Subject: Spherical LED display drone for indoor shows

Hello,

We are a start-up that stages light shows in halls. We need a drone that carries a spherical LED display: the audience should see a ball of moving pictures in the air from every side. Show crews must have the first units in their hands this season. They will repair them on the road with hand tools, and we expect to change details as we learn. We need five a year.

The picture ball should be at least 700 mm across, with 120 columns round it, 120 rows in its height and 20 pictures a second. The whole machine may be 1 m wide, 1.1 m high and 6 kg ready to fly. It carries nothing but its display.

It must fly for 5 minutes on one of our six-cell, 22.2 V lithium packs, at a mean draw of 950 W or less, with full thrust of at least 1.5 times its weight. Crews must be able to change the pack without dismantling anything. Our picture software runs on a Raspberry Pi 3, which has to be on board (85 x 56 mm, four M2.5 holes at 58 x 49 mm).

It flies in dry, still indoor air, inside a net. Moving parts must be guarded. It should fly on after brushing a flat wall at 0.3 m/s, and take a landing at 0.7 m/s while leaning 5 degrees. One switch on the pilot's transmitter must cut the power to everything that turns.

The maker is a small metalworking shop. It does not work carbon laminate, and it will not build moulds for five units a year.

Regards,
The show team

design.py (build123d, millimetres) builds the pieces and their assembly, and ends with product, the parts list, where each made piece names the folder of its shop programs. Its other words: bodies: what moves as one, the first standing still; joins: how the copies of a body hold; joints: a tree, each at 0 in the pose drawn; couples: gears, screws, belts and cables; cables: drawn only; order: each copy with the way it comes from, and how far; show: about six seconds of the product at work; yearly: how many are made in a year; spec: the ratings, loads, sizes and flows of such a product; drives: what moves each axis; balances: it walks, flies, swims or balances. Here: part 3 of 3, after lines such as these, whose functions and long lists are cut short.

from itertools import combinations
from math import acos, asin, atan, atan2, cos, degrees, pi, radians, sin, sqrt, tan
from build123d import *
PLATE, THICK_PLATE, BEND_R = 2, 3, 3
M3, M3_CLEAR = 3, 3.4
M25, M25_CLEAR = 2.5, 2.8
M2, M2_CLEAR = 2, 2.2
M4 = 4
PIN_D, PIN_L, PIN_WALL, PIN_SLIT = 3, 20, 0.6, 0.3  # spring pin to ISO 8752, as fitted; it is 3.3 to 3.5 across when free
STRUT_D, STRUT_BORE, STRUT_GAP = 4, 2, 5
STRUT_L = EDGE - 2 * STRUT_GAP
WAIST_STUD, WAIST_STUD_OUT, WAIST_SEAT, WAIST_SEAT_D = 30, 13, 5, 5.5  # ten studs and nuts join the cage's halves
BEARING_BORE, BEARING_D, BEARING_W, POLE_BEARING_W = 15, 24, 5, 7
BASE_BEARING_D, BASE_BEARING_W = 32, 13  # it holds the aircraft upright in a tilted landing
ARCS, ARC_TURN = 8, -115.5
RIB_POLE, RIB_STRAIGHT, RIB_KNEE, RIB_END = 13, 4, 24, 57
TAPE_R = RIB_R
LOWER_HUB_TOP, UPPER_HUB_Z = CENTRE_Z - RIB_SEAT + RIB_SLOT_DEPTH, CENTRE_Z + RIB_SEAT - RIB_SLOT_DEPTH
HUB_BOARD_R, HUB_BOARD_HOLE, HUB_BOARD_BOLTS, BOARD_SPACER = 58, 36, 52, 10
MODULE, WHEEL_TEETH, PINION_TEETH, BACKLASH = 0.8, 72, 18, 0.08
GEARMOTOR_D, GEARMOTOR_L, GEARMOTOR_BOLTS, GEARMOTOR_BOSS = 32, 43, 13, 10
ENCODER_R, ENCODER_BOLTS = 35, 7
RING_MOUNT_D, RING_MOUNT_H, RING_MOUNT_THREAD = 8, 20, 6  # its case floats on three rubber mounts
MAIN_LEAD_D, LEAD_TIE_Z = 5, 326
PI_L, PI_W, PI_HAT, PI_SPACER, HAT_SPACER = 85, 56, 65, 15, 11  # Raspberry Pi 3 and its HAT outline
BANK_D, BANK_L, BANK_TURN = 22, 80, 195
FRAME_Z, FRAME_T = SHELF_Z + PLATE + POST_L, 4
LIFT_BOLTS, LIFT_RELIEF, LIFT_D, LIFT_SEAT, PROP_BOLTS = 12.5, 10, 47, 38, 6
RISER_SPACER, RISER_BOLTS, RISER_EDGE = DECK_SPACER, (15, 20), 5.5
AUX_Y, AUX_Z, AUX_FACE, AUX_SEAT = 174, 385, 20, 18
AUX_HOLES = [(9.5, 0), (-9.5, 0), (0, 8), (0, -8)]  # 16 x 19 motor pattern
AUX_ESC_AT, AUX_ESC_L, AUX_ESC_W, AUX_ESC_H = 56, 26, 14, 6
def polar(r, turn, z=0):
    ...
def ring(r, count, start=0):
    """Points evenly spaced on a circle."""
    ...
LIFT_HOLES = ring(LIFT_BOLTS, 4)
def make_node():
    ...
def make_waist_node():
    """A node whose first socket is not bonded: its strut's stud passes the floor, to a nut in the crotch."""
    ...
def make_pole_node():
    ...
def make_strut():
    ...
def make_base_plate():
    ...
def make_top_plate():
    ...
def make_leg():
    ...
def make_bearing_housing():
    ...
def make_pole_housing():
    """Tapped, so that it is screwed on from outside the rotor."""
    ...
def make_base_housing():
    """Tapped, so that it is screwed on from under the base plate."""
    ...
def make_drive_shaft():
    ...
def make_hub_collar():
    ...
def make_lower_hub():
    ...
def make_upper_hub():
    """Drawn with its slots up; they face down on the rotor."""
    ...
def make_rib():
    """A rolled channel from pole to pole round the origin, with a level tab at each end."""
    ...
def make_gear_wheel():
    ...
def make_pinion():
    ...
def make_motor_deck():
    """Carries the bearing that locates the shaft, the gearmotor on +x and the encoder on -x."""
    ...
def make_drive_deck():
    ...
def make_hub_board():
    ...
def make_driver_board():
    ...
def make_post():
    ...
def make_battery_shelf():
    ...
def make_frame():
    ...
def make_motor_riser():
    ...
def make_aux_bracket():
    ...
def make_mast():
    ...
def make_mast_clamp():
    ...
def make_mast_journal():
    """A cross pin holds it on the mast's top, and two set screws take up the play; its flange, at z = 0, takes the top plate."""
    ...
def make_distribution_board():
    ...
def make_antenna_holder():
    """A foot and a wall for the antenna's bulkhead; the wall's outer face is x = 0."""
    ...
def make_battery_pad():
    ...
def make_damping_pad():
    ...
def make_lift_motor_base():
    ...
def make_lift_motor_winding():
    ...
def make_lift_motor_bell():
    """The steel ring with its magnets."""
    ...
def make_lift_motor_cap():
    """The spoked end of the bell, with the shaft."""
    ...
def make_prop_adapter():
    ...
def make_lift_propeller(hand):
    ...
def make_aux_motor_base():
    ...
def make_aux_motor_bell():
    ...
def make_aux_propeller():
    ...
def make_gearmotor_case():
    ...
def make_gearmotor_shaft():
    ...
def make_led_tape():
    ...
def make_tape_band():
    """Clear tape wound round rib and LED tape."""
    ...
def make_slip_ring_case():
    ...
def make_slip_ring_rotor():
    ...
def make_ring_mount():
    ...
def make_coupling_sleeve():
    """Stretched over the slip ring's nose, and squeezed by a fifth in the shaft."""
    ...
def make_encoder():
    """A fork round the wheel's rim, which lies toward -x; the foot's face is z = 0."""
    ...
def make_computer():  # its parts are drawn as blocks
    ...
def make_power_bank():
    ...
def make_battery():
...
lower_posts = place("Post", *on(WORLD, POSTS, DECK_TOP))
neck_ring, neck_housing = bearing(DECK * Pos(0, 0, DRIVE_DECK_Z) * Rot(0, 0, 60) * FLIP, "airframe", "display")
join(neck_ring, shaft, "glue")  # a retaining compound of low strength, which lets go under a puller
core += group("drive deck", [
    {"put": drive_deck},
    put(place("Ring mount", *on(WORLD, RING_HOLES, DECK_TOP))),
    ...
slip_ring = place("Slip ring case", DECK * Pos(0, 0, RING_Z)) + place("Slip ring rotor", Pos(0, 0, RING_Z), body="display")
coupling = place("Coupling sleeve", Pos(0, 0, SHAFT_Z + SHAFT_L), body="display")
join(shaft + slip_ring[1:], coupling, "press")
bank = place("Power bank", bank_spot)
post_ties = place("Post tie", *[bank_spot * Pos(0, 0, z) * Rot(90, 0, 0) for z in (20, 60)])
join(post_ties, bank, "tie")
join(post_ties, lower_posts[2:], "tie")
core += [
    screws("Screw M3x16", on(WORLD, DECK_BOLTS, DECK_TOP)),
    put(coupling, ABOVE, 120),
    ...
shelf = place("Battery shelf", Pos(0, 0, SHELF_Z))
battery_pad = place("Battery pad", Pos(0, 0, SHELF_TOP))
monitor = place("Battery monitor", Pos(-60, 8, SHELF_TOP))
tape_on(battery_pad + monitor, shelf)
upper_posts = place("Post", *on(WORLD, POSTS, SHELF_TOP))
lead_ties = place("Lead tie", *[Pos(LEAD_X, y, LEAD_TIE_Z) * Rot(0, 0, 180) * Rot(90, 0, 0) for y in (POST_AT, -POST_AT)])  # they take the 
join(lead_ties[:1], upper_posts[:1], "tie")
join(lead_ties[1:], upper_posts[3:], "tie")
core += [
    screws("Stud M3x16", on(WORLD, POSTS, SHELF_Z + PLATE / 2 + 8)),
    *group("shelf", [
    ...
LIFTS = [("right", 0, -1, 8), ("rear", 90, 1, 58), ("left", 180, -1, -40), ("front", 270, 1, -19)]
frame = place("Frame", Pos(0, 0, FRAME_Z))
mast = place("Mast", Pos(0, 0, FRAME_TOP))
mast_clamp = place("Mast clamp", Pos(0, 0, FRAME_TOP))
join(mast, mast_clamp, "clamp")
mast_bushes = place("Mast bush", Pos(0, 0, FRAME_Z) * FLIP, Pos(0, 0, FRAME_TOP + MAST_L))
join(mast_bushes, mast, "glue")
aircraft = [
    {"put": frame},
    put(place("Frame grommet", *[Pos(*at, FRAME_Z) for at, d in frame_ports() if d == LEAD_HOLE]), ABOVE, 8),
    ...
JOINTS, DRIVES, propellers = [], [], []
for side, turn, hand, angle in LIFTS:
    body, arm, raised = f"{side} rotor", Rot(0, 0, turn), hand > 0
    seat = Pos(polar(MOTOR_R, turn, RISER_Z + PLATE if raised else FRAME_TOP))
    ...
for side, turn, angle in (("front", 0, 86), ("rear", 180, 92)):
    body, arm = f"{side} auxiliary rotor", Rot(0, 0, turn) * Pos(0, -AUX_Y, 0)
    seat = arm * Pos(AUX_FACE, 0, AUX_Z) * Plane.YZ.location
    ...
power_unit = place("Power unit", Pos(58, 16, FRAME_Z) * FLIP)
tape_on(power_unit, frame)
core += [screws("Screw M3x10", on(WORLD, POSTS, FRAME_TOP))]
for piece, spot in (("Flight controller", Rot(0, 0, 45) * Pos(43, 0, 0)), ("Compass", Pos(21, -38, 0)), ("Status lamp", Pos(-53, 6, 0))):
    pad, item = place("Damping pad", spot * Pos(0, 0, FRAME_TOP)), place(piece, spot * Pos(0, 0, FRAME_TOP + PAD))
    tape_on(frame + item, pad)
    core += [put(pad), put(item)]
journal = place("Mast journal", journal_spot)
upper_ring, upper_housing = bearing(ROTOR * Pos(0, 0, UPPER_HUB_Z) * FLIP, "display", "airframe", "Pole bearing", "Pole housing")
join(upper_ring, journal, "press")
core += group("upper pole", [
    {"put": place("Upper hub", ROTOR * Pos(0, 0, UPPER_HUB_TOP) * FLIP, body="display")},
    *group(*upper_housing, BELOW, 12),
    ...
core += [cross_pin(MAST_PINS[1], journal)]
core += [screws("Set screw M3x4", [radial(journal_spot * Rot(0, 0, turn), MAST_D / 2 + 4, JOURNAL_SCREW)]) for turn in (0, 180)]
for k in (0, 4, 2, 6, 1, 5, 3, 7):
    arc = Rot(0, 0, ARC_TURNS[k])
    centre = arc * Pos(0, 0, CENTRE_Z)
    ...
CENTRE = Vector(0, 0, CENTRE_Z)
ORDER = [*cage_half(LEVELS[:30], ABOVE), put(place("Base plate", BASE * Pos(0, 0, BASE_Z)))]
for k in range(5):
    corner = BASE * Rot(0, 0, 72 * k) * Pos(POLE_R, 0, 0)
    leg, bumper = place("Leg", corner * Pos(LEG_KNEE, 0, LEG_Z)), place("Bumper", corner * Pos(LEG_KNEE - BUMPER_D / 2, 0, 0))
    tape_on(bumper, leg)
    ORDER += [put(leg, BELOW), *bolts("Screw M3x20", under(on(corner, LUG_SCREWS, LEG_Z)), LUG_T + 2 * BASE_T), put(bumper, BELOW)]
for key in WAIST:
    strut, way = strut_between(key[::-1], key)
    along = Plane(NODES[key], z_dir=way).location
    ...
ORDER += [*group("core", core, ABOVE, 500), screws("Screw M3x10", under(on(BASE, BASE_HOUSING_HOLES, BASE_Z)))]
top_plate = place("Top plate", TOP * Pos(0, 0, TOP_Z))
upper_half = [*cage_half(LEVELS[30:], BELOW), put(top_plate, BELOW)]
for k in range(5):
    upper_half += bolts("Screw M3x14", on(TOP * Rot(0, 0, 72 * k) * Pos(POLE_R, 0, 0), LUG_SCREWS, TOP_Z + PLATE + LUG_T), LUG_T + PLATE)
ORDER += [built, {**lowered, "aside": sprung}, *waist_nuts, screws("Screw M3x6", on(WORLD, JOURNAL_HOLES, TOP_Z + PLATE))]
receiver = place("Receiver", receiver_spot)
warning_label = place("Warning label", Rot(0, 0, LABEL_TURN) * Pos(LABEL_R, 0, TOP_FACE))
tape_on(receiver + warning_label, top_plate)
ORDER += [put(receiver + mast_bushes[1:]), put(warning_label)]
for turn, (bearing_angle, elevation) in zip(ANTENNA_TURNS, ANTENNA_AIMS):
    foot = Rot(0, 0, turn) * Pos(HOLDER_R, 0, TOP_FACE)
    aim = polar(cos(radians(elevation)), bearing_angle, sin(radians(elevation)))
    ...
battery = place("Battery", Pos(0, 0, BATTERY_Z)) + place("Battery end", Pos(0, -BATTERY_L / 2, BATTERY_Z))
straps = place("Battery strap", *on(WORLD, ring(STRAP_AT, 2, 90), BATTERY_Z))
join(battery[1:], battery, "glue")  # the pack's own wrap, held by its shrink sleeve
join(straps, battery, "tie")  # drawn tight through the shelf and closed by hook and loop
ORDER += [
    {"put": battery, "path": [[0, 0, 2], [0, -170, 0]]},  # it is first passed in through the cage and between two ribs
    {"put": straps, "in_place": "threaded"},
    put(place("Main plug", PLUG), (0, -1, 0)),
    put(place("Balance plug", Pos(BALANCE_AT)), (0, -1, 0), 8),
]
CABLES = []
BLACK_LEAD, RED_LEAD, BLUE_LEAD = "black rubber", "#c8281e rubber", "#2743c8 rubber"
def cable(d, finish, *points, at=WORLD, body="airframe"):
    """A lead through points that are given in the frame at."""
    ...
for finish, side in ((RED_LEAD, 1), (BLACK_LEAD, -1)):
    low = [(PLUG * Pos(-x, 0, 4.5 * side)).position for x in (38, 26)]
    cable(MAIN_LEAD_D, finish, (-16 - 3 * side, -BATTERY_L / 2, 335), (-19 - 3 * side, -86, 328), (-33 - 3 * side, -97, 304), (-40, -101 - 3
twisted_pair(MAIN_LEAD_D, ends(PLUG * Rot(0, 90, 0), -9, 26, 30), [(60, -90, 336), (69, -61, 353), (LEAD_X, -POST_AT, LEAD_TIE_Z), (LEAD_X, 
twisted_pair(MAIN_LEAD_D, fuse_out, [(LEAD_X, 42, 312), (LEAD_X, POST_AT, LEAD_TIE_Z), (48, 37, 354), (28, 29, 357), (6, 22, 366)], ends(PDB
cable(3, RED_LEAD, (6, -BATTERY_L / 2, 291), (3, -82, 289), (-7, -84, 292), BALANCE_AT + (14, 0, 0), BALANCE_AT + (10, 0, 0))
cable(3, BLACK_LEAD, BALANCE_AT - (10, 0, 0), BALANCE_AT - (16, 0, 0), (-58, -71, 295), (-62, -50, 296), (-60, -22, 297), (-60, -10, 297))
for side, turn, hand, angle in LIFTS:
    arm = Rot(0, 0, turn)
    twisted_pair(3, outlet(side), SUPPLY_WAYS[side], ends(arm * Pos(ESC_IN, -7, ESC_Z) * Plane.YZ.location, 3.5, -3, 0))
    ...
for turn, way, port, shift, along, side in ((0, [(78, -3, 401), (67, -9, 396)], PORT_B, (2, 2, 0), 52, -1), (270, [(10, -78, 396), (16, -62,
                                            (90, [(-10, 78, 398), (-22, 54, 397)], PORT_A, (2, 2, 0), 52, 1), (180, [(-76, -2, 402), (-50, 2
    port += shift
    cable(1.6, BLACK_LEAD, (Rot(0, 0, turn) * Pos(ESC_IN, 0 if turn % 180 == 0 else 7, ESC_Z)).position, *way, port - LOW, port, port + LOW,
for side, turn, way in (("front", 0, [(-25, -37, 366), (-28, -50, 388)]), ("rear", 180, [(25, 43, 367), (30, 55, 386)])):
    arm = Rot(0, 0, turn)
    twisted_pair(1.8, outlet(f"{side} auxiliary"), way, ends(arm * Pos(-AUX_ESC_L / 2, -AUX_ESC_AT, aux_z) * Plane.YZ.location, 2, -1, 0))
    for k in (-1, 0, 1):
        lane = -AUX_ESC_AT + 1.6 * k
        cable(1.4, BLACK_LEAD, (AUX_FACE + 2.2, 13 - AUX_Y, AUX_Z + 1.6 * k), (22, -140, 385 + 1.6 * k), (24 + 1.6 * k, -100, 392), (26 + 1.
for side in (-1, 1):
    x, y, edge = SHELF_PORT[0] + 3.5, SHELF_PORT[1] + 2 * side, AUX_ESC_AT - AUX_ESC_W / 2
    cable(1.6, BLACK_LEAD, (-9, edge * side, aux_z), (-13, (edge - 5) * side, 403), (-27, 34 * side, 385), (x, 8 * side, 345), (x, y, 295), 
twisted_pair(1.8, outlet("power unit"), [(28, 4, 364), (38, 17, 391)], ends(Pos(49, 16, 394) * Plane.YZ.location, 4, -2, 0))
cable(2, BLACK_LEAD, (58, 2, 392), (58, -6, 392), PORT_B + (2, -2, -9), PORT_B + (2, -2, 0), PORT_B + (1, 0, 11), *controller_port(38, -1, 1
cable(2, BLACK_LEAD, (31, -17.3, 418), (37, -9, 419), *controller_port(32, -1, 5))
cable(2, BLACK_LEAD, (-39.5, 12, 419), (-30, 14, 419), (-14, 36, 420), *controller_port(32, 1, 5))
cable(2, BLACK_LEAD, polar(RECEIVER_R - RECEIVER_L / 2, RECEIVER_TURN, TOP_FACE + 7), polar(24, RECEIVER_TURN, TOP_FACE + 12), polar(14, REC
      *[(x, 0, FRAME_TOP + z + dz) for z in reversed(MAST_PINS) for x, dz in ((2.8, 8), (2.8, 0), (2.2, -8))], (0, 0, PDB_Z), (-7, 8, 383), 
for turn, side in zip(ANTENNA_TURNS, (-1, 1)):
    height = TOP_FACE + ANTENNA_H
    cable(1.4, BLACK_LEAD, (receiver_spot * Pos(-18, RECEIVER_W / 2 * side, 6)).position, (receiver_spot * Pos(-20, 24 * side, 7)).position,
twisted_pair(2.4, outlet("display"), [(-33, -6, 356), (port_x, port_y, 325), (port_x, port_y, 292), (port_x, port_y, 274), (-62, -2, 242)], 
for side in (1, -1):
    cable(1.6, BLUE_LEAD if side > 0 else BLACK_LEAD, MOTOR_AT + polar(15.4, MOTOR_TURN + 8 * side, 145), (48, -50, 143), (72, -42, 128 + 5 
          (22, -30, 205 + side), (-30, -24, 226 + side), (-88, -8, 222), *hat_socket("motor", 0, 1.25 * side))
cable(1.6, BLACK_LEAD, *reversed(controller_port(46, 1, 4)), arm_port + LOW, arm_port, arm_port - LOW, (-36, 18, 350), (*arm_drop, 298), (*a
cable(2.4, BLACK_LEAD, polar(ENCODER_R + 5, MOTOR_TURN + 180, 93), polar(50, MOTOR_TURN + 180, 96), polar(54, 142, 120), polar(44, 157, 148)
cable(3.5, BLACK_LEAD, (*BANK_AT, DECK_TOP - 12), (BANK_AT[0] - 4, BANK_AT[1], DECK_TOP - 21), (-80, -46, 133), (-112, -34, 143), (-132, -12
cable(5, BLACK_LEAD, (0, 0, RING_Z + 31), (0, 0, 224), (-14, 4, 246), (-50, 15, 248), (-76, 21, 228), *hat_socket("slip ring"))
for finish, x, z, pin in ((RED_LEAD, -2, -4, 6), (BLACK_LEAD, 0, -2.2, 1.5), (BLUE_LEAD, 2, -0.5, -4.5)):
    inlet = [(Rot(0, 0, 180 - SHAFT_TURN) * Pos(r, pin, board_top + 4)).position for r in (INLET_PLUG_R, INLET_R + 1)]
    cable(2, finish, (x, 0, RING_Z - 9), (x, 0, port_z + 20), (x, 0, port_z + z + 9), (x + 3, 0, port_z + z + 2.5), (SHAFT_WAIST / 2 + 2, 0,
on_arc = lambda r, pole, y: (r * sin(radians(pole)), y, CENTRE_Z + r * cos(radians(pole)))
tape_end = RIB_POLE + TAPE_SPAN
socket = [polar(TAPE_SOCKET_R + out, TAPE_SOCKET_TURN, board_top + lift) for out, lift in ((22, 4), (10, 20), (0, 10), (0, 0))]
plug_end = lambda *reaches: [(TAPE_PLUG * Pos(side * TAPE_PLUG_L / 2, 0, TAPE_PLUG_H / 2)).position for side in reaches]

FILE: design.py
for k, turn in enumerate(ARC_TURNS):
    arc = Rot(0, 0, turn)
    cable(3, BLUE_LEAD, on_arc(TAPE_R + 1.8, tape_end, 0), on_arc(TAPE_R + 2.2, tape_end + 1.4, 4), on_arc(TAPE_R + 1, tape_end + 2.4, 16), (129, 38, 60), *plug_end(1.8, 1), at=arc, body="display")
    cable(3, BLUE_LEAD, *plug_end(-1, -1.3), *socket, at=arc, body="display")
    if k % 2 == 0:
        half = [on_arc(TAPE_R + 1.8, RIB_POLE, 4), on_arc(TAPE_R + 1.2, RIB_POLE - 0.5, 12), (74, 16, UPPER_HUB_Z - 9), (52, 9, UPPER_HUB_Z - 16)]
        back = [(Rot(0, 0, 360 / ARCS) * Pos(x, -y, z)).position for x, y, z in reversed(half)]
        cable(3, BLUE_LEAD, *half, polar(38, 180 / ARCS, UPPER_HUB_Z - 18), *back, at=arc, body="display")

if __name__ == "__main__":

    def copies(piece, shape):
        return [spot * shape for spot in PLACES[piece]]

    assembly = Compound(children=[
        *copies("Base plate", make_base_plate()),  # Base plate
        *copies("Top plate", make_top_plate()),  # Top plate
        *copies("Leg", make_leg()),  # Leg
        *copies("Pole node", make_pole_node()),  # Pole node
        *copies("Node", make_node()),  # Node
        *copies("Waist node", make_waist_node()),  # Waist node
        *copies("Strut", make_strut()),  # Strut
        *copies("Bearing housing", make_bearing_housing()),  # Bearing housing
        *copies("Pole housing", make_pole_housing()),  # Pole housing
        *copies("Base housing", make_base_housing()),  # Base housing
        *copies("Drive shaft", make_drive_shaft()),  # Drive shaft
        *copies("Hub collar", make_hub_collar()),  # Hub collar
        *copies("Lower hub", make_lower_hub()),  # Lower hub
        *copies("Upper hub", make_upper_hub()),  # Upper hub
        *copies("Rib", make_rib()),  # Rib
        *copies("Gear wheel", make_gear_wheel()),  # Gear wheel
        *copies("Pinion", make_pinion()),  # Pinion
        *copies("Motor deck", make_motor_deck()),  # Motor deck
        *copies("Drive deck", make_drive_deck()),  # Drive deck
        *copies("Hub board", make_hub_board()),  # Hub board
        *copies("Driver board", make_driver_board()),  # Driver board
        *copies("Post", make_post()),  # Post
        *copies("Battery shelf", make_battery_shelf()),  # Battery shelf
        *copies("Frame", make_frame()),  # Frame
        *copies("Motor riser", make_motor_riser()),  # Motor riser
        *copies("Auxiliary bracket", make_aux_bracket()),  # Auxiliary bracket
        *copies("Mast", make_mast()),  # Mast
        *copies("Mast clamp", make_mast_clamp()),  # Mast clamp
        *copies("Mast journal", make_mast_journal()),  # Mast journal
        *copies("Antenna holder", make_antenna_holder()),  # Antenna holder
        *copies("Battery pad", make_battery_pad()),  # Battery pad
        *copies("Damping pad", make_damping_pad()),  # Damping pad
        *copies("Lift motor base", make_lift_motor_base()),  # Lift motor base
        *copies("Lift motor winding", make_lift_motor_winding()),  # Lift motor winding
        *copies("Lift motor bell", make_lift_motor_bell()),  # Lift motor bell
        *copies("Lift motor cap", make_lift_motor_cap()),  # Lift motor cap
        *copies("Red adapter", make_prop_adapter()),  # Red adapter
        *copies("Green adapter", make_prop_adapter()),  # Green adapter
        *copies("Propeller CCW", make_lift_propeller(1)),  # Propeller CCW
        *copies("Propeller CW", make_lift_propeller(-1)),  # Propeller CW
        *copies("Auxiliary motor base", make_aux_motor_base()),  # Auxiliary motor base
        *copies("Auxiliary motor bell", make_aux_motor_bell()),  # Auxiliary motor bell
        *copies("Auxiliary propeller", make_aux_propeller()),  # Auxiliary propeller
        *copies("Gearmotor case", make_gearmotor_case()),  # Gearmotor case
        *copies("Gearmotor shaft", make_gearmotor_shaft()),  # Gearmotor shaft
        *copies("LED tape", make_led_tape()),  # LED tape
        *copies("Tape band", make_tape_band()),  # Tape band
        *copies("Tape plug", make_tape_plug()),  # Tape plug
        *copies("Slip ring case", make_slip_ring_case()),  # Slip ring case
        *copies("Slip ring rotor", make_slip_ring_rotor()),  # Slip ring rotor
        *copies("Ring mount", make_ring_mount()),  # Ring mount
        *copies("Coupling sleeve", make_coupling_sleeve()),  # Coupling sleeve
        *copies("Encoder", make_encoder()),  # Encoder
        *copies("Computer", make_computer()),  # Computer
        *copies("Power bank", make_power_bank()),  # Power bank
        *copies("Battery", make_battery()),  # Battery
        *copies("Battery end", make_battery_end()),  # Battery end
        *copies("Battery strap", make_battery_strap()),  # Battery strap
        *copies("Battery monitor", lidded_unit(26, 36, 27, 2, 22)),  # Battery monitor
        *copies("Main plug", make_main_plug()),  # Main plug
        *copies("Balance plug", make_balance_plug()),  # Balance plug
        *copies("Main fuse", make_main_fuse()),  # Main fuse
        *copies("Distribution board", make_distribution_board()),  # Distribution board
        *copies("Lift controller", make_lift_controller()),  # Lift controller
        *copies("Auxiliary controller", unit(AUX_ESC_L, AUX_ESC_W, AUX_ESC_H, 2)),  # Auxiliary controller
        *copies("Power unit", unit(18, 28, 22, 2)),  # Power unit
        *copies("Flight controller", make_flight_controller()),  # Flight controller
        *copies("Compass", make_compass()),  # Compass
        *copies("Status lamp", make_status_lamp()),  # Status lamp
        *copies("Receiver", make_receiver()),  # Receiver
        *copies("Antenna base", make_antenna_base()),  # Antenna base
        *copies("Antenna blade", make_antenna_blade()),  # Antenna blade
        *copies("Antenna nut", make_nut(6, 10, 3.2)),  # Antenna nut
        *copies("Warning label", make_warning_label()),  # Warning label
        *copies("Arm tie", make_arm_tie()),  # Arm tie
        *copies("Post tie", make_post_tie(BANK_D)),  # Post tie
        *copies("Lead tie", make_post_tie(2 * MAIN_LEAD_D)),  # Lead tie
        *copies("Bumper", make_bumper()),  # Bumper
        *copies("Frame grommet", make_grommet(FRAME_T)),  # Frame grommet
        *copies("Shelf grommet", make_grommet(PLATE)),  # Shelf grommet
        *copies("Mast bush", make_mast_bush()),  # Mast bush
        *copies("Port liner", make_port_liner()),  # Port liner
        *copies("Bearing inner ring", make_bearing_inner(BEARING_W)),  # Bearing inner ring
        *copies("Bearing outer ring", make_bearing_outer(BEARING_W)),  # Bearing outer ring
        *copies("Pole bearing inner ring", make_bearing_inner(POLE_BEARING_W)),  # Pole bearing inner ring
        *copies("Pole bearing outer ring", make_bearing_outer(POLE_BEARING_W)),  # Pole bearing outer ring
        *copies("Base bearing inner ring", make_bearing_inner(BASE_BEARING_W, 20.4)),  # Base bearing inner ring

        *copies("Base bearing outer ring", make_bearing_outer(BASE_BEARING_W, BASE_BEARING_D, 20.8)),  # Base bearing outer ring
        *copies("Retaining ring", make_retaining_ring()),  # Retaining ring
        *copies("Screw M2.5x6", make_button_screw(M25, 6)),  # Screw M2.5x6
        *copies("Screw M2.5x8", make_button_screw(M25, 8)),  # Screw M2.5x8
        *copies("Screw M3x6", make_button_screw(M3, 6)),  # Screw M3x6
        *copies("Screw M3x8", make_button_screw(M3, 8)),  # Screw M3x8
        *copies("Screw M3x10", make_button_screw(M3, 10)),  # Screw M3x10
        *copies("Screw M3x12", make_button_screw(M3, 12)),  # Screw M3x12
        *copies("Screw M3x14", make_button_screw(M3, 14)),  # Screw M3x14
        *copies("Screw M3x16", make_button_screw(M3, 16)),  # Screw M3x16
        *copies("Screw M3x20", make_button_screw(M3, 20)),  # Screw M3x20
        *copies("Cap screw M3x20", make_cap_screw(20)),  # Cap screw M3x20
        *copies("Set screw M3x4", make_set_screw(M3, 4)),  # Set screw M3x4
        *copies("Set screw M4x8", make_set_screw(M4, 8)),  # Set screw M4x8
        *copies("Countersunk screw M3x8", make_countersunk_screw(8)),  # Countersunk screw M3x8
        *copies("Stud M2x30", make_stud(M2, WAIST_STUD)),  # Stud M2x30
        *copies("Stud M3x16", make_stud(M3, 16)),  # Stud M3x16
        *copies("Cross pin", make_pin()),  # Cross pin
        *copies("Washer M3", make_washer()),  # Washer M3
        *copies("Locknut M2", make_nut(M2, 4, 1.6, 2.2)),  # Locknut M2
        *copies("Locknut M3", make_nut(M3, 5.5, 2.4, 4)),  # Locknut M3
        *copies("Locknut M5", make_nut(5, 8, 4.7, 6.2)),  # Locknut M5
        *copies("Spacer M2.5x15", make_spacer(M25, PI_SPACER)),  # Spacer M2.5x15
        *copies("Stud spacer", make_spacer(M25, HAT_SPACER, 6)),  # Stud spacer
        *copies("Spacer M3x10", make_spacer(M3, BOARD_SPACER)),  # Spacer M3x10
        *copies("Spacer M3x35", make_spacer(M3, RISER_SPACER)),  # Spacer M3x35
    ])

AL, BENT_AL, BLACK = "aluminium 6061-T6", "aluminium 5052-H32", "#1c1d21 anodised"
LIFT_MOTOR = "brushless outrunner motor 4114, 400 rpm/V, 22.2 V 500 W, with propeller adapter"
AUX_MOTOR = "brushless outrunner motor 2204, 1000 rpm/V, 22.2 V 60 W"
GEARMOTOR = "DC gear motor 32 mm, 24 V 15 W, 900 rpm, 0.11 N m"
SLIP_RING = "capsule slip ring 22 mm, 12 ways of 2 A"
POLE_BEARING = "double-row angular contact ball bearing 3802-2Z, 15 x 24 x 7"
BASE_BEARING = "double-row angular contact ball bearing 3002-2Z, 15 x 32 x 13"
LIPO = "lithium-polymer battery 6S 22.2 V 5000 mAh 45C"
ANTENNA = "swivel dipole antenna 2.4 GHz with bulkhead jack"


def made(name, material, finish):
    return {name: {"folder": name.lower().replace(" ", "_"), "material": material, "finish": finish}}


def bought(name, what, material, finish, grams, **more):
    return {name: {"bought": what, "material": material, "finish": finish, "grams": grams, **more}}


def thread(d, start, end, points=((0, 0),), male=False, pitch=None):
    return [{"male": male, "d": d, "pitch": pitch or {M25: 0.45, M3: 0.5, 5: 0.8}[d], "from": [x, y, start], "to": [x, y, end]} for x, y in points]


def spacer(d, length):
    return bought(f"Spacer M{d}x{length}", f"hexagon spacer M{d} x {length}, female", "aluminium", "aluminium", round(0.006 * d * d * length, 1), threads=thread(d, 0, length))


product = {
    "name": "Spherical LED display drone",
    "yearly": 5,
    "pieces": {
        **made("Base plate", AL, BLACK),
        **made("Top plate", AL, BLACK),
        **made("Leg", AL, BLACK),
        **made("Pole node", AL, "aluminium"),
        **made("Node", AL, "aluminium"),
        **made("Waist node", AL, "aluminium"),
        **made("Bearing housing", AL, BLACK),
        **made("Pole housing", AL, BLACK),
        **made("Base housing", AL, BLACK),
        **made("Drive shaft", AL, "aluminium"),
        **made("Hub collar", AL, BLACK),
        **made("Lower hub", AL, BLACK),
        **made("Upper hub", AL, BLACK),
        **made("Rib", AL, BLACK),
        **made("Gear wheel", "acetal (POM)", "dark grey plastic"),
        **made("Pinion", "brass C360", "brass"),
        **made("Motor deck", AL, BLACK),
        **made("Drive deck", AL, BLACK),
        **made("Hub board", "FR4", "black plastic"),
        **made("Driver board", "FR4", "black plastic"),
        **made("Distribution board", "FR4", "black plastic"),
        **made("Post", AL, "aluminium"),
        **made("Battery shelf", AL, BLACK),
        **made("Frame", AL, BLACK),
        **made("Motor riser", AL, BLACK),
        **made("Auxiliary bracket", BENT_AL, BLACK),
        **made("Mast", AL, BLACK),
        **made("Mast clamp", AL, BLACK),
        **made("Mast journal", AL, BLACK),
        **made("Antenna holder", "PA12", "black plastic"),
        **made("Battery pad", "foam", "black foam"),
        **made("Damping pad", "foam", "black foam"),
        **bought("Strut", f"pultruded carbon tube {STRUT_D} x {STRUT_BORE}, in cut lengths of {STRUT_L}", "carbon fibre", "#1c1d21 plastic", 2.4),
        **bought("Lift motor base", LIFT_MOTOR, "aluminium", "grey paint", 26, threads=thread(M3, 0, 6, LIFT_HOLES)),
        **bought("Lift motor winding", LIFT_MOTOR, "copper", "copper", 68),
        **bought("Lift motor bell", LIFT_MOTOR, "steel", "black paint", 38),
        **bought("Lift motor cap", LIFT_MOTOR, "aluminium", "aluminium", 12),
        **bought("Red adapter", LIFT_MOTOR, "aluminium", "#a01828 paint", 4, threads=thread(M3, LIFT_SEAT, 31, ring(PROP_BOLTS, 2))),
        **bought("Green adapter", LIFT_MOTOR, "aluminium", "#1f7a3c paint", 4, threads=thread(M3, LIFT_SEAT, 31, ring(PROP_BOLTS, 2))),
        **bought("Propeller CCW", "carbon propeller 13 x 5.5 inch, CCW", "carbon fibre", "#26272b plastic", 17),
        **bought("Propeller CW", "carbon propeller 13 x 5.5 inch, CW", "carbon fibre", "#26272b plastic", 17),
        **bought("Auxiliary motor base", AUX_MOTOR, "aluminium", "black paint", 15, threads=thread(M3, 0, 5, AUX_HOLES)),
        **bought("Auxiliary motor bell", AUX_MOTOR, "steel", "black paint", 11, threads=thread(5, AUX_SEAT + 3, 33, male=True)),
        **bought("Auxiliary propeller", "propeller 5 x 3 inch", "PA6-GF30", "black plastic", 3),
        **bought("Gearmotor case", GEARMOTOR, "steel", "black paint", 125, threads=thread(M3, 0, 6, ring(GEARMOTOR_BOLTS, 2, 90))),
        **bought("Gearmotor shaft", GEARMOTOR, "steel", "steel", 5),
        **bought("LED tape", "addressable RGB LED tape 1000 x 12, 144 LEDs with 30 MHz clock, 5 V, run at 7.5 W", "polyimide", "white plastic", 26),
        **bought("Tape band", "clear adhesive tape 8 mm", "PET", "clear", 0.1),
        **bought("Tape plug", "in-line connector pair, 4 ways of 3 A, keyed and latched", "PA6", "white plastic", 1.5),
        **bought("Slip ring case", SLIP_RING, "ABS", "black plastic", 16),
        **bought("Slip ring rotor", SLIP_RING, "ABS", "black plastic", 4),
        **bought("Ring mount", "rubber mount 8 x 20, 40 Shore A, M3 inserts at both ends", "rubber", "black rubber", 2.5,
                 threads=thread(M3, 0, RING_MOUNT_THREAD) + thread(M3, RING_MOUNT_H, RING_MOUNT_H - RING_MOUNT_THREAD)),
        **bought("Coupling sleeve", "silicone tube 7 x 10, 7 long", "silicone", "white rubber", 0.3),
        **bought("Encoder", "optical fork encoder, 10 mm gap, quadrature and index, 3.3 V", "PC", "black plastic", 5, threads=thread(M3, 0, -6, ring(ENCODER_BOLTS, 2, 90))),
        **bought("Computer", "Raspberry Pi 3 Model B, 5 V 4 W", "FR4", "#1b2a22 plastic", 45),
        **bought("Power bank", "USB power bank 5 V 2 A, 2600 mAh, with protection and thermistor", "aluminium", "black paint", 68),
        **bought("Battery", LIPO, "PVC", "#26338c plastic", 750),
        **bought("Battery end", LIPO, "PET", "light grey plastic", 2),
        **bought("Battery strap", "hook-and-loop battery strap 20 x 300", "fabric", "#2a5a9c fabric", 6),
        **bought("Battery monitor", "battery monitor 6S with low-voltage alarm and temperature probe", "ABS", "light grey plastic", 18),
        **bought("Main plug", "XT90-S anti-spark plug and socket, 90 A continuous and 120 A in bursts", "PA6", "#e0b424 plastic", 15),
        **bought("Balance plug", "JST XH balance plug and socket, 7 ways", "PA6", "white plastic", 2),
        **bought("Main fuse", "MIDI fuse 80 A 32 V in its covered holder", "PA6", "black plastic", 24),
        **bought("Lift controller", "brushless speed controller 40 A, 6S, with XT30 lead and MR30 socket", "PVC", "#2c2224 plastic", 26),
        **bought("Auxiliary controller", "brushless speed controller 12 A, 6S, with XT30 lead and bullet sockets", "PVC", "black plastic", 7),
        **bought("Power unit", "flight controller power unit, 6S to 5 V 3 A", "ABS", "dark grey plastic", 28),
        **bought("Flight controller", "flight controller with gyros, accelerometers and barometer, 5 V 1.5 W", "ABS", "grey plastic", 27),
        **bought("Compass", "GPS and compass module, 5 V", "ABS", "white plastic", 27),
        **bought("Status lamp", "status LED module, 5 V 0.3 W", "ABS", "light grey plastic", 13),
        **bought("Receiver", "radio receiver 2.4 GHz with failsafe, 5 V", "ABS", "black plastic", 18),
        **bought("Antenna base", ANTENNA, "brass", "black plastic", 7, threads=thread(6, -1, -9, male=True, pitch=0.75)),
        **bought("Antenna blade", ANTENNA, "TPE", "black plastic", 13),
        **bought("Warning label", "self-adhesive polyester label 60 x 28, printed: Fly in a closed net only. Hands off until the kill switch is set and the arcs are at rest.", "PET", "#e0b424 plastic", 0.5),
        **bought("Arm tie", "cable tie 3.6 x 150", "PA6", "black plastic", 0.6, flexible=True),
        **bought("Post tie", "cable tie 3.6 x 100", "PA6", "black plastic", 0.4, flexible=True),
        **bought("Lead tie", "cable tie 3.6 x 100", "PA6", "black plastic", 0.3, flexible=True),
        **bought("Bumper", "self-adhesive damping bumper 20 x 18, viscoelastic polyurethane, 70 Shore OO", "rubber", "black rubber", 6),
        **bought("Frame grommet", "open grommet for a 14 mm hole in 4 mm plate", "rubber", "black rubber", 0.5),
        **bought("Shelf grommet", "open grommet for a 14 mm hole in 2 mm plate", "rubber", "black rubber", 0.4),
        **bought("Mast bush", "open cable bush for a 10 mm bore", "rubber", "black rubber", 0.4),
        **bought("Port liner", "grommet strip 1 mm", "rubber", "black rubber", 0.2),
        **bought("Retaining ring", "spiral retaining ring for a 15 mm shaft, groove 14.3 x 1.1", "spring steel", "blackened steel", 0.5, flexible=True),
        **bought("Cross pin", f"slotted spring pin ISO 8752, {PIN_D} x {PIN_L}", "spring steel", "blackened steel", 0.7),
        **bought("Stud spacer", "hexagon spacer M2.5 x 11, male and female", "brass", "brass", 1.5, threads=thread(M25, HAT_SPACER, 3) + thread(M25, 0, -6, male=True)),
        **spacer(M25, PI_SPACER),
        **spacer(M3, BOARD_SPACER),
        **spacer(M3, RISER_SPACER),
        **bought("Pole bearing inner ring", POLE_BEARING, "steel", "steel", 4),
        **bought("Pole bearing outer ring", POLE_BEARING, "steel", "steel", 6),
        **bought("Base bearing inner ring", BASE_BEARING, "steel", "steel", 14),
        **bought("Base bearing outer ring", BASE_BEARING, "steel", "steel", 29),
        "Bearing inner ring": {"bought": "BEARING 6802"},
        "Bearing outer ring": {"bought": "BEARING 6802"},
        **{f"Screw {size}": {"bought": f"ISO7380 {size}"} for size in ("M2.5x6", "M2.5x8", "M3x6", "M3x8", "M3x10", "M3x12", "M3x14", "M3x16", "M3x20")},
        **{f"Set screw {size}": {"bought": f"ISO4026 {size}"} for size in ("M3x4", "M4x8")},
        "Cap screw M3x20": {"bought": "ISO4762 M3x20"},
        "Countersunk screw M3x8": {"bought": "ISO10642 M3x8"},
        "Stud M2x30": {"bought": "ROD M2x30"},
        "Stud M3x16": {"bought": "ROD M3x16"},
        "Washer M3": {"bought": "ISO7089 M3"},
        "Locknut M2": {"bought": "ISO10511 M2"},
        "Locknut M3": {"bought": "ISO10511 M3"},
        "Locknut M5": {"bought": "ISO7040 M5"},
        "Antenna nut": {"bought": "ISO4035 M6x0.75"},
    },
    "bodies": BODIES,
    "joins": JOINS,
    "joints": [
        {"name": "display", "type": "hinge", "on": "airframe", "moves": "display", "at": list(CENTRE), "axis": [0, 0, 1]},
        {"name": "display motor", "type": "hinge", "on": "airframe", "moves": "pinion", "at": list(motor_face.position), "axis": [0, 0, 1]},
        *JOINTS,
    ],
    "couples": [{"follows": "display motor", "drive": "display", "ratio": -WHEEL_TEETH / PINION_TEETH, "between": pinion + wheel}],
    # The display takes 0.3 N m at 180 rpm, and 0.2 more for the five seconds in which it speeds up. The gearmotor still gives 190 rpm at 21 V.
    "drives": [{"joint": "display", "by": gearmotor, "rated": 0.4, "peak": 1.0, "speed": 180 * 6}, *DRIVES],
    "balances": True,  # it flies
    "cables": CABLES,
    "order": ORDER,
    "show": [
        {"move": {f"lift {lift[0]}": 720 for lift in LIFTS}, "seconds": 1.5},
        {"light": True, "seconds": 0.5},
        {"move": {"display": 720, "auxiliary front": 3600, "auxiliary rear": 3600, **{f"lift {lift[0]}": 3600 for lift in LIFTS}}, "seconds": 4, "steady": True},
    ],
    "spec": {
        "grams": 5250, "size": [880, 880, None], "volts": 22.2, "watts": 950, "run_hours": 0.083,
        # Full thrust on each arm, and the display drive's peak torque
        "loads": [*[{"on": f"Lift motor base-{k + 1}", "newtons": 22, "way": [0, 0, 1]} for k in range(len(LIFTS))], {"joint": "display", "newton_metres": 1}],
    },
}
